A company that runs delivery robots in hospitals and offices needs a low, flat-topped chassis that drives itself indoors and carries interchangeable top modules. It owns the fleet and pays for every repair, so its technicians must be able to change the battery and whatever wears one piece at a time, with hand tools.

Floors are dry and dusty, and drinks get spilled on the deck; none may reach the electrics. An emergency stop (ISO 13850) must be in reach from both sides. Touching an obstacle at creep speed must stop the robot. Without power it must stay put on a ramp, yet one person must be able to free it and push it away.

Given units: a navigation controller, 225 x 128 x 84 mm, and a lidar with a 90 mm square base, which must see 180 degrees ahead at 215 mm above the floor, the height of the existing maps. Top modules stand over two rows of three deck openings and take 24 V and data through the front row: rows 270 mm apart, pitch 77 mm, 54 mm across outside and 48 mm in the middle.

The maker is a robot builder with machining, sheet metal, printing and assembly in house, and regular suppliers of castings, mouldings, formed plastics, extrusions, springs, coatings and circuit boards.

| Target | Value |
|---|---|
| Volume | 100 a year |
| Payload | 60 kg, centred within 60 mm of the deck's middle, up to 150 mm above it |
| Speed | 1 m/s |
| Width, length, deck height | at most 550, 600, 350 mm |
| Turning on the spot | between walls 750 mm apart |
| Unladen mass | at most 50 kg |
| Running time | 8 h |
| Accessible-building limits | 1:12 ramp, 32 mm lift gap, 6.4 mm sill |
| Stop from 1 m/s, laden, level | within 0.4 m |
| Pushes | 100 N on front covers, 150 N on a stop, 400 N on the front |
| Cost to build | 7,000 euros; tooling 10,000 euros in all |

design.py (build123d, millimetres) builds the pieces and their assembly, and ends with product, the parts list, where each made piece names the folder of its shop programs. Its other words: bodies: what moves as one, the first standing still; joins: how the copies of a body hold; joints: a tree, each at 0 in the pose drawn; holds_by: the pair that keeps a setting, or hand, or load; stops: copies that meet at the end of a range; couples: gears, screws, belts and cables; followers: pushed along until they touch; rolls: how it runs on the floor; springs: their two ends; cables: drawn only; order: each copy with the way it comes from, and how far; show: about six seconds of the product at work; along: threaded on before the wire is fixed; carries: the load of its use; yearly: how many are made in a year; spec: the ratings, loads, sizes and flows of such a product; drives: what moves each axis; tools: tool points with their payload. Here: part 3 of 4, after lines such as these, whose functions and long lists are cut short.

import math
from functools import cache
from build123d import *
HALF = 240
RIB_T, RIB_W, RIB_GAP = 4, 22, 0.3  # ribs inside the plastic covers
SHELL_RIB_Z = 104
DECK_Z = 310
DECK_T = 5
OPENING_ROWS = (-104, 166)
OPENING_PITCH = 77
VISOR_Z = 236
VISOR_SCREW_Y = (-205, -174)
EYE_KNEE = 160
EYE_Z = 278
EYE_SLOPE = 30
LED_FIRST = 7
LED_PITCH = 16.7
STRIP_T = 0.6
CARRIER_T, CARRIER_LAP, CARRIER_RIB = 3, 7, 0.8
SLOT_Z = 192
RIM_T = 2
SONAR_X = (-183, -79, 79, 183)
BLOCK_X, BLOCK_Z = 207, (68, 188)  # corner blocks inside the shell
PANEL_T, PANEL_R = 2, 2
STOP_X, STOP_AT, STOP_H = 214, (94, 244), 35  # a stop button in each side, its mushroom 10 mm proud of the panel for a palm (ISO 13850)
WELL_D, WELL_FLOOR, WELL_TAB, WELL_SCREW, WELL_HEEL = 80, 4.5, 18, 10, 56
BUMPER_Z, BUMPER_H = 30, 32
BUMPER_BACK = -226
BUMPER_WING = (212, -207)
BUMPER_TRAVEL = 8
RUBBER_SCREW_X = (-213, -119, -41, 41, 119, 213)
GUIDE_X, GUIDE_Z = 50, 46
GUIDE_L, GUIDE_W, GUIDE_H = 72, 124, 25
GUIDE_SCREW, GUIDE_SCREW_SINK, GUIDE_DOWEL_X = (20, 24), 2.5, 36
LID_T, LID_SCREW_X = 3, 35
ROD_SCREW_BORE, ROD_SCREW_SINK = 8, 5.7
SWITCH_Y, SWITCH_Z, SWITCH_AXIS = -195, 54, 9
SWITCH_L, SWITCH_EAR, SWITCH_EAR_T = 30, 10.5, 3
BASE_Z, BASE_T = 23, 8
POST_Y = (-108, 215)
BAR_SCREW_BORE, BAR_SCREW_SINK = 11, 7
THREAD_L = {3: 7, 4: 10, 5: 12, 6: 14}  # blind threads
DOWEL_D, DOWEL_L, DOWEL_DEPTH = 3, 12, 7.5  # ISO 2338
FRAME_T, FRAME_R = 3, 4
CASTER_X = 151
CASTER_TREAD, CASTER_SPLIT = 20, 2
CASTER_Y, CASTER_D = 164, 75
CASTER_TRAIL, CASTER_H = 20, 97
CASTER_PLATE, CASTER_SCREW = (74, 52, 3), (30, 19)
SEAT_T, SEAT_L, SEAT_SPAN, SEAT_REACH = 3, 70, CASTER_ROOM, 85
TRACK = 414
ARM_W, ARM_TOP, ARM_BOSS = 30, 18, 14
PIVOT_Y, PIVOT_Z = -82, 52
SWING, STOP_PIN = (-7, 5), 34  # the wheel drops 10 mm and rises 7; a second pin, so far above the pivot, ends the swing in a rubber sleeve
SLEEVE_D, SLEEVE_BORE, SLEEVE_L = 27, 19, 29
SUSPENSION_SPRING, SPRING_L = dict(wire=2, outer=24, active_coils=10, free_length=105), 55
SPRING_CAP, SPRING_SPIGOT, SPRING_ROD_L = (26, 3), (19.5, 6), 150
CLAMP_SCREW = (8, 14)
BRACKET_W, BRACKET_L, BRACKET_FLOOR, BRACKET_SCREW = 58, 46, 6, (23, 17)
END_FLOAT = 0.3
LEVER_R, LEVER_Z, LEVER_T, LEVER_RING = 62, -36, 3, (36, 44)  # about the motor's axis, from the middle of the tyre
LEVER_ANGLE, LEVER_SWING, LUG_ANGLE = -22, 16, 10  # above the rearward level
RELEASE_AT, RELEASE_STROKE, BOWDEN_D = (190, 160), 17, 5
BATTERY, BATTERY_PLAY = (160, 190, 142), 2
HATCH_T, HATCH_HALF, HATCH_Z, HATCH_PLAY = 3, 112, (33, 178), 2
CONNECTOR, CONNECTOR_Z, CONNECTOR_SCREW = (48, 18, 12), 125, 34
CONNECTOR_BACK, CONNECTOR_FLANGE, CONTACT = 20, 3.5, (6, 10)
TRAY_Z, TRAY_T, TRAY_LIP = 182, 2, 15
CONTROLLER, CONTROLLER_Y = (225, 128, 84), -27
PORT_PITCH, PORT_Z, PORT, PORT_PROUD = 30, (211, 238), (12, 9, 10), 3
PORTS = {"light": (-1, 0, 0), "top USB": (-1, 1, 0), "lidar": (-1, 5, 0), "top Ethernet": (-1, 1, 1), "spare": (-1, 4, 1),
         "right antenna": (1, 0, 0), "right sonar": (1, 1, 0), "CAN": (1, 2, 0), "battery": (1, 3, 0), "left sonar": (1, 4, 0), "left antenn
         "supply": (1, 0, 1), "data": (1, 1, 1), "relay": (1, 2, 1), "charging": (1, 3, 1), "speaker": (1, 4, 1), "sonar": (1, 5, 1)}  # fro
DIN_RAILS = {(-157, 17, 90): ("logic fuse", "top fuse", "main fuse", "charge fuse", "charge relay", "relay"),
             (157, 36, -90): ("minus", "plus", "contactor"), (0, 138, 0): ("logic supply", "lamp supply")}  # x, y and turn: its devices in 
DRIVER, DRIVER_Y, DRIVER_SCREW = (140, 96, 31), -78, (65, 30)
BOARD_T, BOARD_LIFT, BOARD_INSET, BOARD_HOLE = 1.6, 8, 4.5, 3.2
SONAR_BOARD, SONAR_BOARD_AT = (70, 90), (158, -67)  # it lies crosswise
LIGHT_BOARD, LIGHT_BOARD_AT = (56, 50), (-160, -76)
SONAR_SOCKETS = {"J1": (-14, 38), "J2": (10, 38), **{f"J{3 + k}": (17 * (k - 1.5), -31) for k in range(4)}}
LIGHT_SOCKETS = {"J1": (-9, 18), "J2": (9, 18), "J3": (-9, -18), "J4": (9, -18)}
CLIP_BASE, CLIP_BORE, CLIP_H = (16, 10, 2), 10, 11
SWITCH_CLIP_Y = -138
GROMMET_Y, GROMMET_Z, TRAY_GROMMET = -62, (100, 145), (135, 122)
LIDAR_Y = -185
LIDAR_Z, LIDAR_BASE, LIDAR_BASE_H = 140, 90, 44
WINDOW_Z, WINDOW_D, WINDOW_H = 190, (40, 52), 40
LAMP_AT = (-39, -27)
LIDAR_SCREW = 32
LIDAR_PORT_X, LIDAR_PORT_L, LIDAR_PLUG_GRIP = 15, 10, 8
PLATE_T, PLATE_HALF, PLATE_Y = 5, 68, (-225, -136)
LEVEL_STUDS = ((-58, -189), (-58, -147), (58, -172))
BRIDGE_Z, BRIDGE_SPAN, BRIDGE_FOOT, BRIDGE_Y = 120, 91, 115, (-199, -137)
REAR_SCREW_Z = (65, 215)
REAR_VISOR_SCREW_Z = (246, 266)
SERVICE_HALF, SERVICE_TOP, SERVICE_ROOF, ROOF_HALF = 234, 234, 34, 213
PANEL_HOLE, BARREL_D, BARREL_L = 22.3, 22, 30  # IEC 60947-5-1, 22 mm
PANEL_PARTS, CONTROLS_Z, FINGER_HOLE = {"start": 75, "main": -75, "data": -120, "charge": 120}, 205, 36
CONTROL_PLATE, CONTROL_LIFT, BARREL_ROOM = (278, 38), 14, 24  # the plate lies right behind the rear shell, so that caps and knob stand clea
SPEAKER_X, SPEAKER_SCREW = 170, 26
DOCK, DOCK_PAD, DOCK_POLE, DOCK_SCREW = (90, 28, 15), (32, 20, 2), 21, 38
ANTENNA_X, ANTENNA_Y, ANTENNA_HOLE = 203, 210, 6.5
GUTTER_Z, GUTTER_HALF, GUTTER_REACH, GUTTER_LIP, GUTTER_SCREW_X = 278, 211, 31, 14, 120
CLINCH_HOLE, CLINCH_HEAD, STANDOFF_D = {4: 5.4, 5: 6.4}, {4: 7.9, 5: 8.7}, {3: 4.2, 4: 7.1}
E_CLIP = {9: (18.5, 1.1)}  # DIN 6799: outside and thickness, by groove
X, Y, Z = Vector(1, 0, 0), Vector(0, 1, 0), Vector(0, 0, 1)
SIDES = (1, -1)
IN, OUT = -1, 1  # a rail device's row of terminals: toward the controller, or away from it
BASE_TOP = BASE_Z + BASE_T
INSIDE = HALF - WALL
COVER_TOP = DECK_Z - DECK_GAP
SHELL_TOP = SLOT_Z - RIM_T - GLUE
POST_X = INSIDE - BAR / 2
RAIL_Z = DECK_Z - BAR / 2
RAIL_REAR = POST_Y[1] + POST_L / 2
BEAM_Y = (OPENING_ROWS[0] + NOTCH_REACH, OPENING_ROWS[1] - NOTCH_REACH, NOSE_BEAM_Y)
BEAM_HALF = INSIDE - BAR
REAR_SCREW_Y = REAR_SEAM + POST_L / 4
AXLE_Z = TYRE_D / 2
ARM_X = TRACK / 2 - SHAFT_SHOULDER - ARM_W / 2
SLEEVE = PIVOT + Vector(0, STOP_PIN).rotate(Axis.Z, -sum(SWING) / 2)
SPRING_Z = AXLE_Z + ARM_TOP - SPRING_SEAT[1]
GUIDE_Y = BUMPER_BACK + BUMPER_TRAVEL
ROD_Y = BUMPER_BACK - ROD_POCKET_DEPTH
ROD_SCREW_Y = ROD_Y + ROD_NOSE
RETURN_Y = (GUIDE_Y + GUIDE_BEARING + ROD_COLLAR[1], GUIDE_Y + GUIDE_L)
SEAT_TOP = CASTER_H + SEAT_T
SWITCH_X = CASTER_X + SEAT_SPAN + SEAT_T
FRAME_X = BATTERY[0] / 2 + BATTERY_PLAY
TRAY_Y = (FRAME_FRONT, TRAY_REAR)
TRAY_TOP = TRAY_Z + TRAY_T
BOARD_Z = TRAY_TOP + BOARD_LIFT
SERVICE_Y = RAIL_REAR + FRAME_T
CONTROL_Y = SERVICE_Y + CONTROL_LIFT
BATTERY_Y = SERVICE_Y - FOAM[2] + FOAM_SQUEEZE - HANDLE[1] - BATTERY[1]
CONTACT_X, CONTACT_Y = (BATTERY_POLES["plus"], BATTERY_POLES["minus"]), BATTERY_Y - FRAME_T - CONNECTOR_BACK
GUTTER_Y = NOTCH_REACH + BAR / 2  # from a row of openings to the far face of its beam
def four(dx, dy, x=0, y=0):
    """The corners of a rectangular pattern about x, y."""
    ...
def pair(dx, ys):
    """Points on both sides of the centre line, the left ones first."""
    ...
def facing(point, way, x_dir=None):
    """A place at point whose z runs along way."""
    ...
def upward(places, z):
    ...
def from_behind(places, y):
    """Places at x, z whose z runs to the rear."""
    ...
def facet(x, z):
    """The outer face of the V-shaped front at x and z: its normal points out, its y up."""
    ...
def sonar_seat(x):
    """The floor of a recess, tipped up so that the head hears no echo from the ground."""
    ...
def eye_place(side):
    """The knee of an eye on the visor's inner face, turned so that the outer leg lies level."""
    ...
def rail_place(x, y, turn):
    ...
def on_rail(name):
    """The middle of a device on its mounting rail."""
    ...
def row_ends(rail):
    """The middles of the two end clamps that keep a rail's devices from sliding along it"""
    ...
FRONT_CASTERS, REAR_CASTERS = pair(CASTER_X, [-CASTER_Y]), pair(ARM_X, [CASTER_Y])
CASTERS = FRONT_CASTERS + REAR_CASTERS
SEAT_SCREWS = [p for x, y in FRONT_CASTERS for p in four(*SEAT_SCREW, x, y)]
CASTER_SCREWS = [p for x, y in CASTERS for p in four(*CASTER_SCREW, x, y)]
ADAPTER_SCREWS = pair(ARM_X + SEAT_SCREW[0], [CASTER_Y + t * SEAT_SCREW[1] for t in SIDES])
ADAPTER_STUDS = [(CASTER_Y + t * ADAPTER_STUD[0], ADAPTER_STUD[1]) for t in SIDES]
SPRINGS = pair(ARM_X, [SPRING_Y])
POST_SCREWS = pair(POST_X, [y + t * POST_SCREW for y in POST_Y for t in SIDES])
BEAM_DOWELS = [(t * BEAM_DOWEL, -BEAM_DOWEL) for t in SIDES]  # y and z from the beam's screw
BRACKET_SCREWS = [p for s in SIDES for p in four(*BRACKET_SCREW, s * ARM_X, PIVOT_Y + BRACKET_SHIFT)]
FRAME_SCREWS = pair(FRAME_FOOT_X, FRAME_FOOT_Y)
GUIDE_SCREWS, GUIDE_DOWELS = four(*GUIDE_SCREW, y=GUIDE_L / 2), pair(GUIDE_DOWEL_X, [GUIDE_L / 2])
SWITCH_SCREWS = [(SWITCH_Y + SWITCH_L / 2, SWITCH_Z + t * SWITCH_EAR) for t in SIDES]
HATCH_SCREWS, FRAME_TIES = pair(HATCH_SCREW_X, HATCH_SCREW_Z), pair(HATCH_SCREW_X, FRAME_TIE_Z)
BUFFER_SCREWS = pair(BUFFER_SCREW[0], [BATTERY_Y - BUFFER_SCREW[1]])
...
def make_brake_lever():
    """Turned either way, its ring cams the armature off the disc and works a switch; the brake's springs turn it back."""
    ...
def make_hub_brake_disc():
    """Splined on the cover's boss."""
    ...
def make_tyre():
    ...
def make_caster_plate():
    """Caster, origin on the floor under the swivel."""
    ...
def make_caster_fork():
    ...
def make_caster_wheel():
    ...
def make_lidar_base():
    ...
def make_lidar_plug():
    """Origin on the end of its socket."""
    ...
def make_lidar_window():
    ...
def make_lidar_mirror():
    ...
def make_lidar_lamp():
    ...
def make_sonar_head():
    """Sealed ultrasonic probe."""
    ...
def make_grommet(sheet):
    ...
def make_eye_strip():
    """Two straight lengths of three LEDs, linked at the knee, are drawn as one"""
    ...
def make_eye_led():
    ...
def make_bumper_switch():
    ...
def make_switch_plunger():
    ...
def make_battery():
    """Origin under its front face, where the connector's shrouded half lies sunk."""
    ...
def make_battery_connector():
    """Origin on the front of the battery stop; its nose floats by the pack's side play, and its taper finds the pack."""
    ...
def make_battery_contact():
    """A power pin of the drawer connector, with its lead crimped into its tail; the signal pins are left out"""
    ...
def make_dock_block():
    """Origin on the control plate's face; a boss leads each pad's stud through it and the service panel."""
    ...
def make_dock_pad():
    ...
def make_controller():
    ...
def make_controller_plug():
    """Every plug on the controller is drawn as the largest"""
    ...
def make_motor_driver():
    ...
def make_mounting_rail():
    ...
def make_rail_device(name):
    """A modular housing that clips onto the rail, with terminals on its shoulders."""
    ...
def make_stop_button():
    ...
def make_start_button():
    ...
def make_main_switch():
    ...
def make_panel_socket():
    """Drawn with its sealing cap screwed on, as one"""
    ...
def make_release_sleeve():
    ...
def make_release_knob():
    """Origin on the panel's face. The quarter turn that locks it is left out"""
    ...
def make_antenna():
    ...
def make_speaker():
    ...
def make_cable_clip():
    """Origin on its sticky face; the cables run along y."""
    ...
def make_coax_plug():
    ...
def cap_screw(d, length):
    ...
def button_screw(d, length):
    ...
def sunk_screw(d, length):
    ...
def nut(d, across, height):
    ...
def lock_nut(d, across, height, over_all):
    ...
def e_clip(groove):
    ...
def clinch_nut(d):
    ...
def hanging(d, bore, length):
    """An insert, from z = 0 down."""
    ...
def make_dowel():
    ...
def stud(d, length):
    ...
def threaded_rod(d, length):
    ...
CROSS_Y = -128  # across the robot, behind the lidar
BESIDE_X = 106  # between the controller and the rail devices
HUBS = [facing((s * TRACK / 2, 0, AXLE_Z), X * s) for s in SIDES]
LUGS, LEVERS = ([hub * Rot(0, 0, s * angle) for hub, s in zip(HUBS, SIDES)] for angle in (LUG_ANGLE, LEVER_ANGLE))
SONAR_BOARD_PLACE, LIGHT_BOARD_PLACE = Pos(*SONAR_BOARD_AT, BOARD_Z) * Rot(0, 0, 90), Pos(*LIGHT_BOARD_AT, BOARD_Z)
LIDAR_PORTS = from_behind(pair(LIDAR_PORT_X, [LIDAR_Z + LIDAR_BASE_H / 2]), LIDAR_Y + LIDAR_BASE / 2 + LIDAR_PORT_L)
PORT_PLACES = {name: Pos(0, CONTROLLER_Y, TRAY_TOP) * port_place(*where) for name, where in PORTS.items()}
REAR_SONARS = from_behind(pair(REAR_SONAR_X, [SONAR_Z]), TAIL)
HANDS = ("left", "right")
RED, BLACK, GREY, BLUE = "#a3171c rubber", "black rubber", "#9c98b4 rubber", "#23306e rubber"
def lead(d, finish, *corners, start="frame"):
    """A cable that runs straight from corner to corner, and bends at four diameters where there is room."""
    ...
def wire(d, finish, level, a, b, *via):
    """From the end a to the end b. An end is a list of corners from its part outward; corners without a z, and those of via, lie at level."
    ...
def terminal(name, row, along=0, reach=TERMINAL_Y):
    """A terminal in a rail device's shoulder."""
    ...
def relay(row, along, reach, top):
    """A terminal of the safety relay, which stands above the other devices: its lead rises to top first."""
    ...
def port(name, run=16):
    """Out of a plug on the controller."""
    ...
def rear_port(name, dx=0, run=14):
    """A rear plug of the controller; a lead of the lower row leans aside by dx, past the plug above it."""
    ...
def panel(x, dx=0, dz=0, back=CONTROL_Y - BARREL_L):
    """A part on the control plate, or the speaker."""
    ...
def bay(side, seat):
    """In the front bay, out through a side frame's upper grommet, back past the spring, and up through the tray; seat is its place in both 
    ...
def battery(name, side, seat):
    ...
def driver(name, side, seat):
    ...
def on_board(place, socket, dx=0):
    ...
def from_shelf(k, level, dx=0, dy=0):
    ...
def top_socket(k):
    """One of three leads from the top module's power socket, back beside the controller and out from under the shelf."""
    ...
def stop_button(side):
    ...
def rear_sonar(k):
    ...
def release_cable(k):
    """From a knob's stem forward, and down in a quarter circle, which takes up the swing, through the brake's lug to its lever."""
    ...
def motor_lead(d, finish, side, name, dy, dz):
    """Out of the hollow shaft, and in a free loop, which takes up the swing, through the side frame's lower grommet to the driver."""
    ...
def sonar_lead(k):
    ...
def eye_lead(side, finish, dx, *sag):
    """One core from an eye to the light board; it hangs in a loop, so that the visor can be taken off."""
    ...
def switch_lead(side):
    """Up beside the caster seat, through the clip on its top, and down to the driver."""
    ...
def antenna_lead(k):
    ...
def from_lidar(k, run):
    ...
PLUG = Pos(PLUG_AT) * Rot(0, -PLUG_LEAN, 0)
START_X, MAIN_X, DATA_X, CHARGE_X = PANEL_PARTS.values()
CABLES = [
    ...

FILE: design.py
    wire(5, RED, 253, panel(MAIN_X, 6), terminal("plus", IN, -9, 38)),
    wire(5, BLACK, 244, battery("minus", 1, 2), terminal("minus", IN, -9, 28)),
    wire(4, BLUE, 237, battery("data", 1, 4), rear_port("battery", 30)),
    # drive
    wire(5, RED, 262, terminal("plus", OUT, -9, 38), terminal("contactor", OUT, -14)),
    wire(5, RED, 262, terminal("contactor", IN, -14), driver("plus", 1, 1)),
    wire(5, BLACK, 252, terminal("minus", OUT, 0, 28), driver("minus", 1, 0)),
    wire(4, BLUE, 237, rear_port("CAN", -30), driver("CAN", -1, 3)),
    wire(4, BLACK, 247, terminal("logic supply", IN, -28), driver("logic", -1, 4)),
    wire(3, BLUE, 271, relay(OUT, 7, 42, 290), driver("stop", -1, 0)),
    # logic and lamps
    wire(4, RED, 271, terminal("plus", IN, 9, 38), terminal("logic fuse", OUT, -4), (-168, -66)),
    wire(2.5, RED, 271, terminal("logic fuse", IN, 4), terminal("logic supply", IN, -12)),
    wire(2.5, RED, 271, terminal("logic fuse", IN), terminal("lamp supply", IN, -4)),
    wire(2.5, BLACK, 261, terminal("minus", IN, 0, 38), terminal("logic supply", IN, 28)),
    wire(2.5, BLACK, 243, terminal("minus", IN, 0, 28), terminal("lamp supply", IN, 12)),
    wire(4, BLACK, 264, terminal("logic supply", IN, 4), rear_port("supply")),
    wire(4, BLACK, 278, terminal("logic supply", IN, 12), from_lidar(1, 20) + bay(-1, 2)),
    wire(3, BLACK, 268, terminal("logic supply", IN, -20), relay(IN, 0, 42, 290)),
    wire(3, RED, 253, terminal("lamp supply", IN, 4), on_board(SONAR_BOARD_PLACE, SONAR_SOCKETS["J1"]), (102, 40)),
    wire(3, RED, 279, terminal("lamp supply", IN, -12), on_board(LIGHT_BOARD_PLACE, LIGHT_SOCKETS["J1"]), (-130, -50)),
    # top module
    wire(3, RED, 248, terminal("logic fuse", OUT), terminal("top fuse", OUT, 4)),
    wire(3, RED, 275, top_socket(1), terminal("top fuse", IN)),
    wire(3, BLACK, 249, top_socket(-1), terminal("minus", IN, 9, 28)),
    wire(3, BLUE, 271, top_socket(0), relay(IN, -7, 42, 294)),
    # charging
    wire(3, RED, 248, terminal("main fuse", OUT, -9), terminal("charge fuse", OUT, -4), (-197, 10)),
    wire(3, RED, 248, terminal("charge fuse", IN, -4), terminal("charge relay", IN)),
    wire(3, RED, 258, terminal("charge relay", IN, 4, 38), panel(DOCK_POLE), (-96, 56)),
    wire(3, BLACK, 251, terminal("minus", IN, 9, 38), panel(-DOCK_POLE)),
    wire(3, RED, 248, terminal("charge fuse", IN, 4), panel(CHARGE_X, -6), (40, 92)),
    wire(3, BLACK, 242, terminal("minus", IN, -9, 38), panel(CHARGE_X, 6)),
    wire(3, BLUE, 258, rear_port("charging", run=11), terminal("charge relay", IN, 0, 38)),
    # stop loops, reset, and the contactor's coil by way of the charge relay
    wire(3.5, BLACK, 218, stop_button(1), relay(IN, 0, 29, 298)),
    wire(3.5, BLACK, 281, stop_button(-1), relay(OUT, 0, 42, 290)),
    wire(2.5, BLUE, 235, relay(IN, 7, 42, 290), panel(CHARGE_X, 0, 6)),
    wire(3, BLACK, 240, relay(IN, 7, 29, 290), panel(START_X)),
    wire(3, BLUE, 256, rear_port("relay", run=11), relay(IN, -7, 29, 294)),
    wire(2.5, BLUE, 281, relay(OUT, -7, 29, 290), terminal("charge relay", OUT, -4, 38)),
    wire(2.5, BLUE, 275, terminal("charge relay", IN, -4, 38), terminal("contactor", IN, -5)),
    wire(2.5, BLACK, 283, terminal("contactor", IN, 5), terminal("logic supply", IN, 20)),
    # data and sensors
    wire(5, BLUE, 270, rear_port("data", run=17), panel(DATA_X), (-74, 84)),
    wire(3, BLACK, 258, rear_port("speaker", run=11), panel(SPEAKER_X, back=RAIL_REAR - 20)),
    wire(3, BLUE, 278, rear_port("sonar", run=17), on_board(SONAR_BOARD_PLACE, SONAR_SOCKETS["J2"])),
    wire(3, BLACK, 200, rear_sonar(0), rear_port("left sonar", 15, 11)),
    wire(3, BLACK, 200, rear_sonar(1), rear_port("right sonar", -15, 11)),
    lead(5, BLUE, *from_lidar(0, 20), (62, *from_lidar(0, 20)[1][1:]), (66, port("lidar", 20)[1][1], from_lidar(0, 20)[1][2]), *port("lidar", 20)[::-1]),
    lead(4, BLUE, *from_shelf(0, 230), (0, port("top Ethernet")[1][1], 230), *port("top Ethernet")[::-1]),
    lead(4, BLACK, *from_shelf(-1, 230), (-OPENING_PITCH, port("top USB", 22)[1][1], 230), *port("top USB", 22)[::-1]),
    wire(3, BLUE, 224, port("light", 14) + [(-BESIDE_X - 14, port("light", 14)[1][1], PORT_Z[0])], on_board(LIGHT_BOARD_PLACE, LIGHT_SOCKETS["J2"])),
    lead(2.5, GREY, *port("spare", 12), (PLUG * Pos(0, 0, 22)).position, PLUG.position),
    *[motor_lead(6, BLACK, side, "motor", 0, -2) for side in SIDES],
    *[motor_lead(3.5, GREY, side, "encoder", -1.7, 2.7) for side in SIDES],
    *[motor_lead(2.5, BLACK, side, "brake", 2, 2.7) for side in SIDES],
    *[sonar_lead(k) for k in range(len(SONAR_X))],
    *[eye_lead(-1, GREY, dx, (-72, -165, 228), (-142, -132, 172)) for dx in SIDES],
    *[eye_lead(1, finish, dx, (178, -165, 228), (128, -130, 180), (100, CROSS_Y, 175), (-100, CROSS_Y, 175)) for finish, dx in ((GREY, 1), (RED, -1))],
    *[switch_lead(side) for side in SIDES],
    *[antenna_lead(k) for k in (0, 1)],
    *[release_cable(k) for k in (0, 1)],
]


# ---------------------------------------------------------------- assembly


def down(places, z):
    return [Pos(x, y, z) for x, y in places]


def sideways(x, places):
    """Screws that go in from both sides; x is negative for those that go outward."""
    return [facing((s * abs(x), y, z), X * math.copysign(1, s * x)) for s in SIDES for y, z in places]


def on_panel(name):
    return facing((PANEL_PARTS[name], CONTROL_Y, CONTROLS_Z), Y)


ARMS = down(pair(ARM_X, [0]), AXLE_Z)
PINS = [facing((s * (ARM_X + BRACKET_W / 2), PIVOT_Y, z), X * s, Z) for s in SIDES for z in (PIVOT_Z, PIVOT_Z + STOP_PIN)]
RODS = [facing((s * GUIDE_X, ROD_Y, GUIDE_Z), -Y) for s in SIDES]
BEAMS = [Pos(0, y, RAIL_Z) * Rot(0, 0, 180 * (y < 0)) for y in BEAM_Y]

GUTTERS = [Pos(0, y, GUTTER_Z) * Rot(0, 0, 180 * (y < 0)) for y in OPENING_ROWS]
SHELF_SOCKETS = [Pos(k * OPENING_PITCH, OPENING_ROWS[0], GUTTER_Z) for k in (-1, 0, 1)]
STOPS = [facing((s * STOP_X, *STOP_AT), X * s, Y * s) for s in SIDES]
DOCK_PLACE = facing((0, CONTROL_Y, CONTROLS_Z), Y)
ANTENNAS = down(pair(ANTENNA_X, [ANTENNA_Y]), SERVICE_TOP)
VISOR_RIBS = [Pos(0, 0, z) for z in (VISOR_Z, COVER_TOP - RIB_T)]
LIP_Z = TRAY_Z + TRAY_LIP - CLIP_BASE[1] / 2 - 0.5
CLIPS = [
    *[facing((x, TRAY_Y[0], LIP_Z), -Y) for x in (LIGHT_BOARD_AT[0], SONAR_BOARD_AT[0])],
    *[facing((s * CASTER_X, SWITCH_CLIP_Y, SEAT_TOP), Z, Y) for s in SIDES],
]
LEDS = [Rot(0, 0, -t * EYE_SLOPE / 2) * Pos(t * (LED_FIRST + k * LED_PITCH), 0, CARRIER_RIB + STRIP_T) for t in SIDES for k in range(3)]
BEARINGS = (Pos(0, 0, -22), Pos(0, 0, 9))


def at(places, piece):
    return [place * piece for place in places]


if __name__ == "__main__":
    assembly = Compound(children=[
        Pos(0, 0, BASE_Z) * make_base_plate(),  # Base plate-1
        *at(down(BASE_DOWELS, BASE_TOP - DOWEL_L / 2), make_dowel()),  # Base dowel
        *at(down(pair(POST_X, POST_Y[:1]), BASE_TOP), make_front_post()),  # Front post
        *at(down(pair(POST_X, POST_Y[1:]), BASE_TOP), make_rear_post()),  # Rear post
        *at(upward(POST_SCREWS, BASE_Z), sunk_screw(6, 20)),  # Post screw
        Pos(POST_X, 0, RAIL_Z) * make_left_rail(),  # Left rail-1
        Pos(-POST_X, 0, RAIL_Z) * make_right_rail(),  # Right rail-1
        *at(down(POST_SCREWS, DECK_Z - BAR_SCREW_SINK), cap_screw(6, 25)),  # Rail screw
        *at(BEAMS, make_deck_beam()),  # Deck beam
        *at(sideways(BEAM_HALF - DOWEL_L / 2, [(y + dy, RAIL_Z + dz) for y in BEAM_Y for dy, dz in BEAM_DOWELS]), make_dowel()),  # Beam dowel
        *at(sideways(INSIDE - BAR_SCREW_SINK, [(y, RAIL_Z) for y in BEAM_Y]), cap_screw(6, 25)),  # Beam screw
        *at([Pos(0, y, DECK_Z) for y in BEAM_Y[:2]], cap_screw(5, 10)),  # Bonding screw
        Pos() * make_side_frame(),  # Side frame-1
        Pos() * make_right_side_frame(),  # Right side frame-1
        *at(down(FRAME_SCREWS, BASE_TOP + FRAME_T), button_screw(5, 10)),  # Frame screw
        *at(upward(sorted(TRAY_SCREWS + CONTROLLER_SCREWS, reverse=True), TRAY_Z - FRAME_T), clinch_nut(4)),  # Frame nut
        *at([facing((x, RAIL_REAR - FRAME_T, z), -Y) for x, z in sorted(FRAME_TIES + HATCH_SCREWS, reverse=True)], clinch_nut(4)),  # Hatch nut
        *at(sideways(FRAME_X + FRAME_T, [(GROMMET_Y, z) for z in GROMMET_Z]), make_grommet(FRAME_T)),  # Grommet

        *at(down(FRONT_CASTERS, BASE_TOP), make_caster_seat()),  # Caster seat
        *at(down(SEAT_SCREWS, BASE_TOP + SEAT_T), button_screw(5, 10)),  # Seat screw
        *at([Pos(x, y, BASE_TOP) * Rot(0, 0, 180 * (x < 0)) for x, y in REAR_CASTERS], make_caster_adapter()),  # Caster adapter
        *at(down(ADAPTER_SCREWS, BASE_TOP + SEAT_T), button_screw(5, 10)),  # Adapter screw
        *at(sideways(FRAME_X, ADAPTER_STUDS), stud(5, 16)),  # Adapter stud
        *at(sideways(FRAME_X + FRAME_T + SEAT_T, ADAPTER_STUDS), lock_nut(5, 8, 4.7, 6.2)),  # Adapter nut
        *at(down(CASTERS, 0), make_caster_plate()),  # Caster plate
        *at(down(CASTERS, 0), make_caster_fork()),  # Caster fork
        *at([facing((x + s * (CASTER_TREAD + CASTER_SPLIT) / 2, y + CASTER_TRAIL, CASTER_D / 2), X) for x, y in CASTERS for s in SIDES], make_caster_wheel()),  # Caster wheel
        *at(down(CASTER_SCREWS, SEAT_TOP), clinch_nut(5)),  # Caster nut
        *at(upward(CASTER_SCREWS, CASTER_H - CASTER_PLATE[2]), button_screw(5, 10)),  # Caster screw

        *at(down(pair(ARM_X, [PIVOT_Y]), PIVOT_Z), make_pivot_bracket()),  # Pivot bracket
        *at(upward(BRACKET_SCREWS, BASE_Z), sunk_screw(6, 20)),  # Bracket screw
        *at(PINS, make_pivot_pin()),  # Pivot pin
        *at([pin * Pos(0, 0, -BRACKET_W - END_FLOAT - E_CLIP[9][1] - 0.02) * Rot(0, 0, 90) for pin in PINS], e_clip(9)),  # Pivot clip
        *at(ARMS, make_swing_arm()),  # Swing arm
        *at([facing((s * ARM_X + t * ARM_W / 2, PIVOT_Y, PIVOT_Z), X * t) for s in SIDES for t in SIDES], make_pivot_bush()),  # Pivot bush
        *at(sideways(ARM_X - SLEEVE_L / 2, [(SLEEVE.X, AXLE_Z + SLEEVE.Y)]), make_bump_sleeve()),  # Bump sleeve
        *at(down(SPRINGS, BASE_Z + SPRING_ROD_L), threaded_rod(6, SPRING_ROD_L)),  # Spring rod
        *at(down(SPRINGS, BASE_TOP), nut(6, 10, 5.2)),  # Jam nut
        *at(down(SPRINGS, SPRING_Z), make_suspension_spring()),  # Suspension spring
        *at(down(SPRINGS, SPRING_Z + SPRING_L), make_spring_cap()),  # Spring cap
        *at(down(SPRINGS, SPRING_Z + SPRING_L + SPRING_CAP[1]), lock_nut(6, 10, 5.2, 7)),  # Spring nut
        *at(ARMS, make_clamp_cap()),  # Clamp cap
        *at(upward([p for s in SIDES for p in four(*CLAMP_SCREW, s * ARM_X)], AXLE_Z - ARM_TOP), cap_screw(6, 30)),  # Clamp screw
        *at(HUBS, make_hub_shaft()),  # Hub shaft
        *at(HUBS, make_hub_stator()),  # Hub stator
        *at(HUBS, make_hub_winding()),  # Hub winding
        *at(HUBS, make_hub_sensor_board()),  # Hub encoder
        *at(LUGS, make_hub_brake()),  # Hub brake
        *at(LEVERS, make_brake_lever()),  # Brake lever
        *at(HUBS, make_hub_brake_disc()),  # Hub brake disc
        *at([hub * seat for hub in HUBS for seat in BEARINGS], ring(22.8, 17, 10)),  # Hub inner ring
        *at([hub * seat for hub in HUBS for seat in BEARINGS], ring(35, 23, 10)),  # Hub outer ring
        *at(HUBS, make_hub_magnets()),  # Hub magnets
        *at(HUBS, make_hub_drum()),  # Hub drum
        *at(HUBS, make_hub_cover()),  # Hub cover
        *at(HUBS, make_tyre()),  # Tyre

        Pos(0, GUIDE_Y, BASE_TOP) * make_guide_block(),  # Guide block-1
        *at([Pos(x, GUIDE_Y + y, BASE_TOP + GUIDE_H - GUIDE_SCREW_SINK) for x, y in GUIDE_SCREWS], cap_screw(4, 30)),  # Guide screw
        *at(RODS, make_guide_rod()),  # Guide rod
        *at(from_behind(pair(GUIDE_X, [GUIDE_Z]), RETURN_Y[0]), make_return_spring()),  # Return spring
        facing((0, RETURN_Y[1], GUIDE_Z), Y) * make_guide_lid(),  # Guide lid-1
        *at(from_behind(pair(LID_SCREW_X, [GUIDE_Z]), RETURN_Y[1] + LID_T), button_screw(4, 12)),  # Lid screw
        *at([facing((s * SWITCH_X, SWITCH_Y, SWITCH_Z), X * s, Z * -s) for s in SIDES], make_bumper_switch()),  # Bumper switch
        *at(from_behind(pair(SWITCH_X + SWITCH_AXIS, [SWITCH_Z]), BUMPER_WING[1]), make_switch_plunger()),  # Switch plunger
        *at(sideways(SWITCH_X + SWITCH_EAR_T, SWITCH_SCREWS), cap_screw(3, 6)),  # Switch screw
        Pos(0, 0, BUMPER_Z) * make_bumper(),  # Bumper-1
        *at(upward(pair(GUIDE_X, [ROD_SCREW_Y]), BUMPER_Z + ROD_SCREW_SINK), cap_screw(4, 8)),  # Rod screw
        Pos() * make_bumper_strip(),  # Bumper strip-1
        *at([strip_seat(x) for x in RUBBER_SCREW_X], button_screw(3, 8)),  # Strip screw

        Pos(0, BATTERY_Y, BASE_TOP) * make_battery(),  # Battery-1
        Pos() * make_battery_stop(),  # Battery stop-1
        *at(down(BUFFER_SCREWS, BASE_TOP + FRAME_T), button_screw(5, 10)),  # Stop screw
        facing((0, BATTERY_Y - FRAME_T, CONNECTOR_Z), Y) * make_battery_connector(),  # Battery connector-1
        *at(from_behind([(x, CONNECTOR_Z) for x in CONTACT_X], CONTACT_Y), make_battery_contact()),  # Battery contact
        *at([facing((s * CONNECTOR_SCREW, BATTERY_Y - FRAME_T - CONNECTOR_FLANGE, CONNECTOR_Z), -Y) for s in SIDES], cap_screw(3, 6)),  # Connector screw
        facing((0, SERVICE_Y, BASE_TOP + BATTERY[2] / 2), -Y) * make_battery_pad(),  # Battery pad-1
        Pos() * make_battery_hatch(),  # Battery hatch-1
        *at(from_behind(HATCH_SCREWS, SERVICE_Y + HATCH_T), button_screw(4, 12)),  # Hatch screw
        Pos(0, DRIVER_Y, BASE_TOP) * make_motor_driver(),  # Motor driver-1
        *at(down(DRIVER_SCREWS, BASE_TOP + 4), cap_screw(4, 10)),  # Driver screw

        Pos(0, 0, SEAT_TOP) * make_lidar_bridge(),  # Lidar bridge-1
        *at(down(BRIDGE_SCREWS, SEAT_TOP + FRAME_T), button_screw(4, 10)),  # Bridge screw
        *at(upward(BRIDGE_SCREWS, CASTER_H), clinch_nut(4)),  # Bridge nut
        *at(down(LEVEL_STUDS, BRIDGE_Z - FRAME_T), stud(5, 30)),  # Levelling stud
        *at(down(LEVEL_STUDS, LIDAR_Z - PLATE_T - 4.7) + down(LEVEL_STUDS, LIDAR_Z), nut(5, 8, 4.7)),  # Levelling nut
        Pos(0, 0, LIDAR_Z - PLATE_T) * make_lidar_plate(),  # Lidar plate-1
        *at(upward(four(LIDAR_SCREW, LIDAR_SCREW, y=LIDAR_Y), LIDAR_Z - PLATE_T), cap_screw(4, 12)),  # Lidar screw
        Pos(0, LIDAR_Y, LIDAR_Z) * make_lidar_base(),  # Lidar base-1
        Pos(0, LIDAR_Y, WINDOW_Z) * make_lidar_window(),  # Lidar window-1
        Pos(0, LIDAR_Y, WINDOW_Z) * make_lidar_mirror(),  # Lidar mirror-1
        Pos(LAMP_AT[0], LIDAR_Y + LAMP_AT[1], LIDAR_Z + LIDAR_BASE_H) * make_lidar_lamp(),  # Lidar lamp-1
        *at(LIDAR_PORTS, make_lidar_plug()),  # Lidar plug
        PLUG * make_coax_plug(),  # Coax plug-1

        Pos(0, 0, TRAY_Z) * make_electronics_tray(),  # Electronics tray-1
        *at(down(TRAY_SCREWS, TRAY_TOP), button_screw(4, 8)),  # Tray screw
        *at(upward(DIN_SCREWS, TRAY_Z), clinch_nut(4)),  # Tray nut
        *at(down(TRAY_GROMMETS, TRAY_TOP), make_grommet(TRAY_T)),  # Tray grommet
        *at(down(BOARD_SCREWS, TRAY_Z), ring(STANDOFF_D[3], 3, TRAY_T + BOARD_LIFT)),  # Standoff
        SONAR_BOARD_PLACE * make_sonar_board(),  # Sonar board-1
        LIGHT_BOARD_PLACE * make_light_board(),  # Light board-1
        *at(down(BOARD_SCREWS, BOARD_Z + BOARD_T), cap_screw(3, 6)),  # Board screw
        Pos(0, CONTROLLER_Y, TRAY_TOP) * make_controller(),  # Controller-1
        *at(PORT_PLACES.values(), make_controller_plug()),  # Controller plug
        *at(down(CONTROLLER_SCREWS, TRAY_TOP + 3), cap_screw(4, 12)),  # Controller screw
        *at([rail_place(*rail) for rail in DIN_RAILS], make_mounting_rail()),  # Mounting rail
        *at(down(DIN_SCREWS, TRAY_TOP + 1), button_screw(4, 6)),  # Mounting rail screw
        on_rail("logic supply") * make_rail_device("logic supply"),  # Logic supply-1
        on_rail("lamp supply") * make_rail_device("lamp supply"),  # Lamp supply-1
        on_rail("relay") * make_rail_device("relay"),  # Safety relay-1
        on_rail("contactor") * make_rail_device("contactor"),  # Contactor-1
        *at([on_rail("minus"), on_rail("plus")], make_rail_device("plus")),  # Terminal block
        on_rail("main fuse") * make_rail_device("main fuse"),  # Main fuse-1
        *at([on_rail(f"{name} fuse") for name in ("logic", "top", "charge")], make_rail_device("logic fuse")),  # Branch fuse
        on_rail("charge relay") * make_rail_device("charge relay"),  # Charge relay-1
        *at([place for rail in DIN_RAILS for place in row_ends(rail)], make_rail_device("end clamp")),  # End clamp
        *at(CLIPS, make_cable_clip()),  # Cable clip

        Pos() * make_service_panel(),  # Service panel-1
        *at(from_behind(SERVICE_SCREWS, SERVICE_Y), button_screw(4, 10)),  # Service screw
        *at(STOPS, make_stop_well()),  # Stop well
        *at(sideways(WELL_FLOOR - STOP_X, [(y, RAIL_Z) for y in WELL_SCREW_Y]), button_screw(4, 16)),  # Well screw
        *at(STOPS, make_stop_button()),  # Stop button
        *at(from_behind(RELEASES, SERVICE_Y), make_release_sleeve()),  # Release sleeve
        *at(from_behind(RELEASES, SERVICE_Y), make_release_knob()),  # Release knob
        Pos() * make_control_plate(),  # Control plate-1
        *at([facing((x, CONTROL_Y, z), -Y) for x, z in CONTROL_SCREWS], ring(STANDOFF_D[4], 4, CONTROL_LIFT)),  # Control standoff
        *at([facing((x, RAIL_REAR, z), -Y) for x, z in CONTROL_SCREWS], button_screw(4, 10)),  # Control screw
        on_panel("start") * make_start_button(),  # Start button-1
        on_panel("main") * make_main_switch(),  # Main switch-1
        on_panel("charge") * make_panel_socket(),  # Charge socket-1
        *at([on_panel("data"), SHELF_SOCKETS[1]], make_panel_socket()),  # Ethernet socket
        SHELF_SOCKETS[0] * make_panel_socket(),  # USB socket-1
        SHELF_SOCKETS[2] * make_panel_socket(),  # Power socket-1
        *at([place * Pos(0, 0, -t - 4) for places, t in ((map(on_panel, PANEL_PARTS), FRAME_T), (SHELF_SOCKETS, PANEL_T), (STOPS, WELL_FLOOR), (from_behind(RELEASES, SERVICE_Y), FRAME_T))
              for place in places], nut(BARREL_D, 25, 4)),  # Panel nut
        DOCK_PLACE * make_dock_block(),  # Dock block-1
        *at([DOCK_PLACE * Pos(s * DOCK_POLE, 0, DOCK[2]) for s in SIDES], make_dock_pad()),  # Dock pad
        *at([facing((s * DOCK_SCREW, CONTROL_Y - FRAME_T, CONTROLS_Z), -Y) for s in SIDES], button_screw(4, 10)),  # Dock screw
        facing((SPEAKER_X, RAIL_REAR, CONTROLS_Z), -Y) * make_speaker(),  # Speaker-1
        *at(from_behind(SPEAKER_SCREWS, SERVICE_Y), button_screw(3, 8)),  # Speaker screw
        *at(ANTENNAS, make_antenna()),  # Antenna
        *at([place * Pos(0, 0, -FRAME_T - 2) for place in ANTENNAS], nut(6.3, 9, 2)),  # Antenna nut
        GUTTERS[0] * make_socket_shelf(),  # Socket shelf-1
        GUTTERS[1] * make_gutter(),  # Gutter-1
        *at([gutter * facing((s * GUTTER_SCREW_X, -GUTTER_Y - PANEL_T, RAIL_Z - GUTTER_Z), -Y) for gutter in GUTTERS for s in SIDES], button_screw(4, 10)),  # Shelf screw

        Pos() * make_front_shell(),  # Front shell-1
        Pos(0, 0, SLOT_Z - RIM_T) * make_rim(),  # Rim-1
        *at([Pos(0, 0, z) for z in (SHELL_RIB_Z, SHELL_TOP - RIB_T)], make_shell_rib()),  # Shell rib
        *at([sonar_seat(x) for x in SONAR_X], make_sonar_head()),  # Ultrasonic head
        *at([Pos(0, 0, sum(BLOCK_Z) / 2) * Rot(0, turn, 0) for turn in (0, 180)], make_shell_block()),  # Shell block
        *at(sideways(INSIDE, SHELL_SCREWS), hanging(5, 4, 6)),  # Shell insert
        *at(sideways(INSIDE + PANEL_T, SHELL_SCREWS), button_screw(4, 8)),  # Shell screw
        Pos() * make_left_panel(),  # Left panel-1
        Pos() * make_right_panel(),  # Right panel-1
        *at(sideways(INSIDE + PANEL_T, PANEL_SCREWS), button_screw(4, 10)),  # Panel screw
        Pos() * make_visor(),  # Visor-1
        *at(VISOR_RIBS, make_visor_rib()),  # Visor rib
        *at([eye_place(s) for s in SIDES], make_eye_carrier()),  # Eye carrier
        *at([eye_place(s) * Pos(0, 0, CARRIER_RIB) for s in SIDES], make_eye_strip()),  # Eye strip
        *at([eye_place(s) * led for s in SIDES for led in LEDS], make_eye_led()),  # Eye LED
        *at(sideways(HALF, [(y, RAIL_Z) for y in VISOR_SCREW_Y]), button_screw(4, 10)),  # Visor screw
        Pos() * make_rear_shell(),  # Rear shell-1
        *at(REAR_SONARS, make_sonar_head()),  # Rear sonar
        Pos() * make_rear_visor(),  # Rear visor-1
        *at(VISOR_RIBS, make_rear_rib()),  # Rear rib
        *at(sideways(HALF, [(REAR_SCREW_Y, z) for z in REAR_SCREW_Z + REAR_VISOR_SCREW_Z]), button_screw(4, 10)),  # Rear screw
        Pos(0, 0, DECK_Z) * make_deck(),  # Deck-1
        *at(down(DECK_SCREWS, DECK_Z + DECK_T), sunk_screw(4, 12)),  # Deck screw
    ])


# ---------------------------------------------------------------- product

BAR_STOCK, SHEET = "aluminium 6061-T6", "aluminium 5052-H32"
DARK, SILVER, WHITE, SMOKED, ANODISED = "#17171c paint", "#b9bbc4 paint", "#e9e6dc plastic", "#150b21 plastic", "#15151a anodised"
HUB = "hub servo motor 6.5 inch, brushless, 24 V 150 W, 6.5 N m, 200 rpm, with spring-applied brake 8 N m, its hand release lever and switch, and 1024-line encoder, IP54"
RELEASE = "twist-lock pull knob 22 mm with Bowden cable, 20 mm stroke"
CASTER = "twin-wheel swivel castor 75 mm, polyurethane, 80 kg"
LIDAR = "2D lidar scanner 24 V 8 W, 15 Hz, with mirror motor"
EYE = "blue LED strip 12 V 1.4 W, 10 mm, 60 LEDs a metre"
SWITCH = "plunger switch, normally closed, 24 V 3 A, opens after 1.5 mm, 9 mm stroke"
CONTACTS = "charging contact block for a dock, two brass pads, 20 A"
DRAWER = "floating drawer connector, two poles of 75 A and four signal pins"
CORNERS = ("left front", "right front", "left rear", "right rear")


def made(name, material, finish, **more):
    return {name: {"folder": name.lower().replace(" ", "_"), "material": material, "finish": finish, **more}}


def unit(name, bought, finish, grams, **more):
    return {name: {"bought": bought, "finish": finish, "grams": grams, **more}}


def standard(bought, *names, **more):
    return {name: {"bought": bought, **more} for name in names}


def thread(male, d, pitch, z0, z1, places=((0, 0),)):
    return [{"male": male, "d": d, "pitch": pitch, "from": [x, y, z0], "to": [x, y, z1]} for x, y in places]


def some(name, count, group=0):
    """The names of count copies: the first so many, or those of a later group."""
    return [f"{name}-{group * count + k + 1}" for k in range(count)]


def one(k, *names):
    return [f"{name}-{k + 1}" for name in names]


def put(copies, way=Z, travel=40):
    return {"put": copies, "from": way, "travel": travel}


def both_sides(name, count, travel=20):
    return [put(some(name, count, k), X * s, travel) for k, s in enumerate(SIDES)]


def built(group, steps, way=Z, travel=320):
    return [{"group": group, "steps": steps}, put([f"@{group}"], way, travel)]


def stator(k):
    return one(k, "Hub shaft", "Hub stator", "Hub winding", "Hub encoder", "Hub brake") + some("Hub inner ring", 2, k)


def rotor(k):
    return one(k, "Hub drum", "Hub cover", "Hub magnets", "Hub brake disc", "Tyre") + some("Hub outer ring", 2, k)


def seat_steps(k):
    return built(f"{HANDS[k]} seat", [{"put": one(k, "Caster seat")}, put([*some("Caster nut", 4, k), SEAT_CLIPS[k]], Z, 10), put(some("Bridge nut", 2, k), -Z, 10)], travel=100)


def frame_steps(k):
    return built(f"{HANDS[k]} side frame", [{"put": [SIDE_FRAMES[k]]}, put(some("Frame nut", 4, k), -Z, 10), put(some("Hatch nut", 4, k), -Y, 10),
                                            put(some("Adapter stud", 2, k), X * -SIDES[k], 20), put(some("Grommet", 2, k), X * SIDES[k], 15)])


def adapter_steps(k):
    out = X * SIDES[k]
    return [*built(f"{HANDS[k]} adapter", [{"put": one(k, "Caster adapter")}, put(some("Caster nut", 4, k + 2), Z, 10)], out, 30), put(some("Adapter nut", 2, k), out, 20)]


def drive_steps(k):
    out = X * SIDES[k]
    return [
        *built(f"{HANDS[k]} drive", [
            {"put": one(k, "Swing arm")},
            put([f"Pivot bush-{2 * k + 1}", f"Bump sleeve-{k + 1}"], X, 35), put([f"Pivot bush-{2 * k + 2}"], -X, 20),
            put(one(k, "Pivot bracket"), -Z, 80),
            put(some("Pivot pin", 2, k), out, 70),
            put(some("Pivot clip", 2, k), Y * SIDES[k], 30),
            put(stator(k) + rotor(k) + one(k, "Brake lever"), out, 50),
            put(one(k, "Clamp cap"), -Z, 30),
            put(some("Clamp screw", 4, k), -Z)], travel=170),
        put(some("Bracket screw", 4, k), -Z, 20),
        put(one(k, "Suspension spring"), Z, 80), put(one(k, "Spring cap"), Z, 30), put(one(k, "Spring nut"), Z, 20)]


def rail_steps(k):
    """A rail with its stop button, pushed onto the beams' dowels."""
    out = X * SIDES[k]
    return built(f"{HANDS[k]} rail", [
        {"put": [f"{HANDS[k].title()} rail-1"]}, put(one(k, "Stop well"), -out), put(some("Well screw", 2, k), -out, 20),
        put(one(k, "Stop button"), out, 60), put(one(k + 7, "Panel nut"), -out)], out, 60)


def eye_steps(k):
    out = facet(SIDES[k] * EYE_KNEE, EYE_Z).z_dir
    return [put(one(k, "Eye carrier"), -out, 10), put(one(k, "Eye strip") + some("Eye LED", 6, k), out, 10)]


BARREL = thread(True, BARREL_D, 1, 0, -BARREL_L)

TRAY_CLIPS, SEAT_CLIPS = some("Cable clip", 2), some("Cable clip", 2, 1)
SIDE_FRAMES = ("Side frame-1", "Right side frame-1")
RAIL_DEVICES = [some("Branch fuse", 3) + one(0, "Main fuse", "Charge relay", "Safety relay"), some("Terminal block", 2) + ["Contactor-1"], one(0, "Logic supply", "Lamp supply")]
FRONT_PLUGS, REAR_PLUGS = ([f"Controller plug-{k + 1}" for k, where in enumerate(PORTS.values()) if where[0] == face] for face in (-1, 1))
BEAM_DOWEL_COPIES = [[copy for side in (0, 1) for copy in some("Beam dowel", 2, 3 * side + k)] for k in range(3)]

product = {
    "name": "Indoor lidar robot base",
    "yearly": 100,
    "pieces": {
        **made("Deck", BAR_STOCK, "anodised aluminium"),
        **made("Visor", "acrylic", SMOKED),
        **made("Rear visor", "acrylic", SMOKED),
        **made("Eye carrier", "ABS", "#2a1cb0 plastic"),
        **made("Front shell", "ABS", WHITE),
        **made("Rim", "ABS", "#0d0a14 plastic"),
        **made("Shell rib", "ABS", "black plastic"),
        **made("Visor rib", "ABS", "black plastic"),
        **made("Rear rib", "ABS", "black plastic"),
        **made("Shell block", "ABS", "black plastic"),
        **made("Rear shell", "ABS", WHITE),
        **made("Stop well", "ABS", "#e3b512 plastic"),
        **made("Left panel", SHEET, SILVER),
        **made("Right panel", SHEET, SILVER),
        **made("Service panel", SHEET, DARK),
        **made("Control plate", SHEET, DARK),
        **made("Bumper", BAR_STOCK, "#1482e6 paint"),
        **made("Bumper strip", "rubber EPDM", "black rubber"),
        **made("Guide block", "acetal (POM)", "black plastic"),
        **made("Guide lid", SHEET, "aluminium"),
        **made("Guide rod", "stainless steel 303", "stainless steel"),
        **made("Return spring", "spring steel", "steel"),
        **made("Base plate", BAR_STOCK, DARK),
        **made("Front post", BAR_STOCK, ANODISED),
        **made("Rear post", BAR_STOCK, ANODISED),
        **made("Left rail", BAR_STOCK, ANODISED),
        **made("Right rail", BAR_STOCK, ANODISED),
        **made("Deck beam", BAR_STOCK, ANODISED),
        **made("Side frame", SHEET, DARK),
        **made("Right side frame", SHEET, DARK),
        **made("Caster seat", "mild steel S235", DARK),
        **made("Caster adapter", "mild steel S235", DARK),
        **made("Battery stop", "mild steel S235", DARK),
        **made("Lidar bridge", SHEET, DARK),
        **made("Lidar plate", SHEET, ANODISED),
        **made("Battery hatch", SHEET, DARK),
        **made("Battery pad", "foam", "dark grey foam"),
        **made("Electronics tray", SHEET, DARK),
        **made("Socket shelf", SHEET, DARK),
        **made("Gutter", SHEET, DARK),
        **made("Sonar board", "FR4", "black"),
        **made("Light board", "FR4", "black"),
        **made("Swing arm", BAR_STOCK, "anodised aluminium"),
        **made("Clamp cap", BAR_STOCK, "anodised aluminium"),
        **made("Pivot bracket", BAR_STOCK, "anodised aluminium"),
        **made("Pivot pin", "stainless steel 303", "stainless steel"),
        **made("Pivot bush", "phosphor bronze", "bronze"),
        **made("Bump sleeve", "rubber NR", "black rubber"),
        **made("Suspension spring", "spring steel", "blackened steel"),
        **made("Spring cap", BAR_STOCK, "aluminium"),

        **unit("Hub shaft", HUB, "steel", 120),
        **unit("Hub stator", HUB, "steel", 1100),
        **unit("Hub winding", HUB, "copper", 380),
        **unit("Hub encoder", HUB, "green plastic", 20),
        **unit("Hub brake", HUB, "blackened steel", 650),
        **unit("Brake lever", HUB, "zinc steel", 50),
        **unit("Hub brake disc", HUB, "dark grey plastic", 35),
        **unit("Hub inner ring", HUB, "steel", 14),
        **unit("Hub outer ring", HUB, "steel", 25),
        **unit("Hub magnets", HUB, "nickel", 210),
        **unit("Hub drum", HUB, "dark grey paint", 680),
        **unit("Hub cover", HUB, "dark grey paint", 180),
        **unit("Tyre", HUB, "black rubber", 440, material="rubber"),
        **unit("Caster plate", CASTER, "zinc steel", 150),
        **unit("Caster fork", CASTER, "blackened steel", 190),
        **unit("Caster wheel", CASTER, "#9c4a1e plastic", 105),
        **unit("Lidar base", LIDAR, "black plastic", 430, threads=thread(False, 4, 0.7, 0, 10, four(LIDAR_SCREW, LIDAR_SCREW)) + [
            {"male": True, "d": 12, "pitch": 1, "from": [x, LIDAR_BASE / 2, z], "to": [x, LIDAR_BASE / 2 + LIDAR_PORT_L, z]} for x, z in pair(LIDAR_PORT_X, [LIDAR_BASE_H / 2])]),
        **unit("Lidar plug", "straight M12 plug, moulded on its lead", "black plastic", 15, threads=thread(False, 12, 1, -LIDAR_PLUG_GRIP, 0)),
        **unit("Lidar window", LIDAR, "#7d141c plastic", 20),
        **unit("Lidar mirror", LIDAR, "chrome", 40),
        **unit("Lidar lamp", LIDAR, "#19f0b4 plastic", 1),
        **unit("Ultrasonic head", "ultrasonic sensor probe 40 kHz, 5 V, snap-in 19 mm for walls of 2 to 4", "#dedcda plastic", 12, material="PA6"),
        **unit("Rear sonar", "ultrasonic sensor 40 kHz, 24 V, RS485, snap-in 19 mm for walls of 2 to 4", "#dedcda plastic", 14, material="PA6"),
        **unit("Eye strip", EYE, "#0cb4ff plastic", 2),
        **unit("Eye LED", EYE, "#d8fbff plastic", 0.1),
        **unit("Bumper switch", SWITCH, "black plastic", 14),
        **unit("Switch plunger", SWITCH, "black plastic", 1),
        **unit("Battery", "LiFePO4 battery pack 24 V 30 Ah, 60 A, with protection board, thermistor, handle and drawer connector", "#14161f plastic", 7000),
        **unit("Battery connector", DRAWER, "black plastic", 40, material="PBT-GF30 V0"),
        **unit("Battery contact", DRAWER, "brass", 10, material="brass C360"),
        **unit("Dock block", CONTACTS, "black plastic", 55, threads=thread(False, 4, 0.7, 0, THREAD_L[4], pair(DOCK_SCREW, [0]))),
        **unit("Dock pad", CONTACTS, "brass", 18),
        **unit("Controller", "laser SLAM navigation controller 24 V 48 W with inertial sensor and Wi-Fi", "black paint", 1900),
        **unit("Controller plug", "latching plug, moulded on its lead", "black plastic", 6, material="PA6"),
        **unit("Motor driver", "dual hub servo driver 24 V, 2 x 15 A, CAN, with logic supply, brake outputs, limit inputs and braking resistor", "black paint", 450),
        **unit("Mounting rail", "top-hat rail EN 60715 35 x 7.5", "zinc steel", 40, material="steel DC01"),
        **unit("End clamp", "screwless end stop 6 mm with a steel claw, for top-hat rail EN 60715", "grey plastic", 4, material="PA6"),
        **unit("Logic supply", "DC-DC converter 24 V to 24 V 100 W, rail mount, terminals on one side", "dark grey plastic", 330, material="PC"),
        **unit("Lamp supply", "DC-DC converter 24 V to 12 V 30 W, rail mount, terminals on one side", "dark grey plastic", 130, material="PC"),
        **unit("Safety relay", "safety relay 24 V, two loops, delayed contacts, 22.5 x 99 x 114", "#e3b512 plastic", 190, material="PC"),
        **unit("Contactor", "DC contactor 40 A, coil 24 V with diode", "dark grey plastic", 380, material="PC"),
        **unit("Terminal block", "distribution terminal block 80 A, rail mount", "grey plastic", 75, material="PA6"),
        **unit("Main fuse", "fuse holder 14 x 51 with fuse 50 A", "light grey plastic", 110, material="PA6"),
        **unit("Charge relay", "DC relay 20 A with a normally closed auxiliary contact, coil 24 V with diode, rail mount", "dark grey plastic", 90, material="PC"),
        **unit("Branch fuse", "fuse holder 10 x 38 with fuse 10 A", "light grey plastic", 65, material="PA6"),
        **unit("Stop button", "emergency stop button 22 mm, 40 mm mushroom, twist to release, two normally closed contacts, 24 V 3 A", "#d0161a plastic", 60, threads=BARREL),
        **unit("Start button", "push button 22 mm, 24 V 3 A", "stainless steel", 35, threads=BARREL),
        **unit("Release sleeve", RELEASE, "nickel", 60, threads=BARREL),
        **unit("Release knob", RELEASE, "#e3b512 plastic", 25),
        **unit("Main switch", "battery isolator switch 22 mm, 48 V 50 A", "black plastic", 70, threads=BARREL),
        **unit("Charge socket", "keyed charge socket 22 mm with cap, two poles of 20 A and a pilot contact", "nickel", 30, threads=BARREL),
        **unit("Power socket", "keyed power socket 22 mm with plain cap, IP67, two poles of 20 A and four for the stop loops", "nickel", 30, threads=BARREL),
        **unit("Ethernet socket", "RJ45 panel socket 22 mm with cap and lead, IP67", "nickel", 25, threads=BARREL),
        **unit("USB socket", "USB panel socket 22 mm with cap and lead, IP67", "nickel", 25, threads=BARREL),
        **unit("Panel nut", "panel nut M22 x 1", "nickel", 5, threads=thread(False, BARREL_D, 1, 0, 4)),
        **unit("Speaker", "speaker 40 mm, 8 ohm 3 W", "black plastic", 45, threads=thread(False, 3, 0.5, 0, 6, pair(SPEAKER_SCREW, [0]))),
        **unit("Antenna", "Wi-Fi stub antenna 2.4 and 5 GHz, SMA bulkhead", "black plastic", 12, threads=thread(True, 6.3, 0.7, 0, -12)),
        **unit("Antenna nut", "SMA bulkhead nut 1/4-36", "brass", 0.6, threads=thread(False, 6.3, 0.7, 0, 2)),
        **unit("Cable clip", "self-adhesive cable clip with a latched ring, bundles to 10 mm", "black plastic", 1, material="PA6"),
        **unit("Grommet", "snap bushing for a 32 mm hole in 3 mm sheet", "black plastic", 3, material="PA6"),
        **unit("Tray grommet", "snap bushing for a 32 mm hole in 2 mm sheet", "black plastic", 3, material="PA6"),
        **unit("Coax plug", "SMA plug on a spare antenna lead", "brass", 5),

        # Screws that go into metal are bought with a nylon locking patch.
        **standard("ISO10642 M6x20", "Post screw", "Bracket screw"),
        **standard("ISO10642 M4x12", "Deck screw", finish="stainless steel"),
        **standard("ISO4762 M6x25", "Rail screw", "Beam screw"),
        **standard("ISO4762 M6x30", "Clamp screw"),
        **standard("ISO4762 M5x10", "Bonding screw", finish="stainless steel"),
        **standard("ISO4762 M4x30", "Guide screw"),
        **standard("ISO4762 M4x8", "Rod screw"),
        **standard("ISO4762 M4x12", "Lidar screw", "Controller screw"),
        **standard("ISO4762 M4x10", "Driver screw"),
        **standard("ISO4762 M3x6", "Board screw", "Switch screw", "Connector screw"),
        **standard("ISO7380 M5x10", "Frame screw", "Seat screw", "Adapter screw", "Caster screw", "Stop screw", finish="blackened steel"),
        **standard("ISO7380 M4x16", "Well screw"),
        **standard("ISO7380 M4x12", "Hatch screw", "Lid screw", finish="blackened steel"),
        **standard("ISO7380 M4x10", "Panel screw", "Visor screw", "Rear screw", "Service screw", "Shelf screw", "Bridge screw", "Dock screw", "Control screw"),
        **standard("ISO7380 M4x8", "Tray screw", "Shell screw"),
        **standard("ISO7380 M4x6", "Mounting rail screw"),
        **standard("ISO7380 M3x8", "Strip screw", "Speaker screw", finish="blackened steel"),
        **standard(f"ISO2338 {DOWEL_D}x{DOWEL_L}", "Base dowel", "Beam dowel"),
        **standard("ISO4032 M5", "Levelling nut"),
        **standard("ISO4032 M6", "Jam nut"),
        **standard("ISO7040 M5", "Adapter nut"),
        **standard("ISO7040 M6", "Spring nut"),
        **standard(f"ROD M6x{SPRING_ROD_L}", "Spring rod"),
        **standard("STUD M5x30", "Levelling stud"),
        **standard("STUD M5x16", "Adapter stud"),
        **standard("CLINCH M4", "Frame nut", "Hatch nut", "Tray nut", "Bridge nut"),
        **standard("CLINCH M5", "Caster nut"),
        **standard("STANDOFF M3x10", "Standoff"),
        **standard(f"STANDOFF M4x{CONTROL_LIFT}", "Control standoff"),
        **standard("INSERT M4x6", "Shell insert"),
        **standard("DIN6799 9", "Pivot clip"),
    },
    "bodies": {
        "frame": ["Base plate-1"],
        **{f"{hand} arm": one(k, "Swing arm", "Clamp cap", "Bump sleeve") + some("Pivot bush", 2, k) + some("Clamp screw", 4, k) + stator(k) for k, hand in enumerate(HANDS)},
        **{f"{hand} wheel": rotor(k) for k, hand in enumerate(HANDS)},
        **{f"{hand} brake lever": one(k, "Brake lever") for k, hand in enumerate(HANDS)},
        **{f"{hand} release": one(k, "Release knob") for k, hand in enumerate(HANDS)},
        **{f"{corner} fork": one(k, "Caster fork") for k, corner in enumerate(CORNERS)},
        **{f"{corner} caster": some("Caster wheel", 2, k) for k, corner in enumerate(CORNERS)},
        "bumper": one(0, "Bumper", "Bumper strip") + some("Strip screw", 6) + some("Guide rod", 2) + some("Rod screw", 2),
        **{f"{hand} plunger": one(k, "Switch plunger") for k, hand in enumerate(HANDS)},
        "lidar rotor": ["Lidar mirror-1"],
    },
    "joins": [
        *[[bush, f"Swing arm-{k + 1}", "press"] for k in (0, 1) for bush in some("Pivot bush", 2, k)],
        *[[*one(k, "Pivot clip", "Pivot pin"), "snap"] for k in range(4)],
        *[[*one(k, "Bump sleeve", "Swing arm"), "glue"] for k in (0, 1)],
        *[[copy, "Base plate-1", "press"] for copy in some("Base dowel", len(BASE_DOWELS))],
        *[[copy, f"Deck beam-{k + 1}", "press"] for k, copies in enumerate(BEAM_DOWEL_COPIES) for copy in copies],
        *[[copy, f"Caster seat-{k + 1}", "press"] for k in (0, 1) for copy in some("Caster nut", 4, k) + some("Bridge nut", 2, k)],
        *[[copy, frame, "press"] for k, frame in enumerate(SIDE_FRAMES) for copy in some("Frame nut", 4, k) + some("Hatch nut", 4, k) + some("Adapter stud", 2, k)],
        *[[copy, f"Caster adapter-{k + 1}", "press"] for k in (0, 1) for copy in some("Caster nut", 4, k + 2)],
        *[[copy, "Control plate-1", "press"] for copy in some("Control standoff", len(CONTROL_SCREWS))],
        *[[copy, sheet, "snap"] for k, sheet in enumerate(SIDE_FRAMES) for copy in some("Grommet", 2, k)],
        *[[copy, "Electronics tray-1", "snap"] for copy in some("Tray grommet", 2)],
        *[[copy, "Dock block-1", "press"] for copy in some("Dock pad", 2)],
        *[[copy, "Battery connector-1", "press"] for copy in some("Battery contact", 2)],
        *[[copy, "Controller-1", "snap"] for copy in FRONT_PLUGS + REAR_PLUGS],
        *[[copy, "Rear shell-1", "snap"] for copy in some("Rear sonar", 2)],
        *[[copy, "Electronics tray-1", "press"] for copy in some("Tray nut", 6) + some("Standoff", 8)],
        *[[copy, "Lidar bridge-1", "press"] for copy in some("Levelling stud", 3)],
        *[[copy, f"Mounting rail-{k + 1}", "snap"] for k, copies in enumerate(RAIL_DEVICES) for copy in copies + some("End clamp", 2, k)],
        *[[copy, "Front shell-1", "snap"] for copy in some("Ultrasonic head", 4)],
        *[[copy, "Front shell-1", "glue"] for copy in ["Rim-1", *some("Shell block", 2), *some("Shell rib", 2)]],
        *[[rib, block, "glue"] for rib in some("Shell rib", 2) for block in some("Shell block", 2)],
        *[[copy, f"Shell block-{k + 1}", "press"] for k in (0, 1) for copy in some("Shell insert", 2, k)],  # knurled, and melted in with an iron
        *[[copy, "Visor-1", "glue"] for copy in some("Eye carrier", 2) + some("Visor rib", 2)],
        *[[copy, "Rear visor-1", "glue"] for copy in some("Rear rib", 2)],
        *[[*one(k, "Eye strip", "Eye carrier"), "glue"] for k in (0, 1)],
        *[[led, f"Eye strip-{k + 1}", "solder"] for k in (0, 1) for led in some("Eye LED", 6, k)],
        *[[clip, "Electronics tray-1", "glue"] for clip in TRAY_CLIPS],
        *[[clip, f"Caster seat-{k + 1}", "glue"] for k, clip in enumerate(SEAT_CLIPS)],
        ["Battery pad-1", "Battery hatch-1", "glue"],
    ],
    "joints": [
        *[{"name": f"{hand} suspension", "type": "hinge", "on": "frame", "moves": f"{hand} arm", "at": [s * ARM_X, PIVOT_Y, PIVOT_Z], "axis": X, "range": list(SWING)} for hand, s in zip(HANDS, SIDES)],
        *[{"name": f"{hand} wheel", "type": "hinge", "on": f"{hand} arm", "moves": f"{hand} wheel", "at": [s * TRACK / 2, 0, AXLE_Z], "axis": X} for hand, s in zip(HANDS, SIDES)],
        *[{"name": f"{hand} release", "type": "slide", "on": "frame", "moves": f"{hand} release", "at": [x, SERVICE_Y, z], "axis": Y, "range": [0, RELEASE_STROKE],
           "holds_by": one(k, "Release knob", "Release sleeve")} for k, (hand, (x, z)) in enumerate(zip(HANDS, RELEASES))],
        *[{"name": f"{hand} brake lever", "type": "hinge", "on": f"{hand} arm", "moves": f"{hand} brake lever", "at": [s * (TRACK / 2 + LEVER_Z), 0, AXLE_Z], "axis": X, "range": [0, LEVER_SWING]}
          for hand, s in zip(HANDS, SIDES)],
        *[{"name": f"{corner} swivel", "type": "hinge", "on": "frame", "moves": f"{corner} fork", "at": [x, y, CASTER_H - 14], "axis": Z} for corner, (x, y) in zip(CORNERS, CASTERS)],
        *[{"name": f"{corner} caster", "type": "hinge", "on": f"{corner} fork", "moves": f"{corner} caster", "at": [x, y + CASTER_TRAIL, CASTER_D / 2], "axis": X} for corner, (x, y) in zip(CORNERS, CASTERS)],
        # Each rod slides on its own: a hit on one end swings the bumper 1.6 degrees about the far rod's screw. It is listed as one slide
        {"name": "bumper", "type": "slide", "on": "frame", "moves": "bumper", "at": [0, BUMPER_BACK, GUIDE_Z], "axis": Y, "range": [0, BUMPER_TRAVEL]},
        *[{"name": f"{hand} plunger", "type": "slide", "on": "frame", "moves": f"{hand} plunger", "at": [s * (SWITCH_X + SWITCH_AXIS), SWITCH_Y, SWITCH_Z], "axis": Y, "range": [0, BUMPER_TRAVEL + 1]} for hand, s in zip(HANDS, SIDES)],
        {"name": "lidar", "type": "hinge", "on": "frame", "moves": "lidar rotor", "at": [0, LIDAR_Y, WINDOW_Z], "axis": Z},
    ],
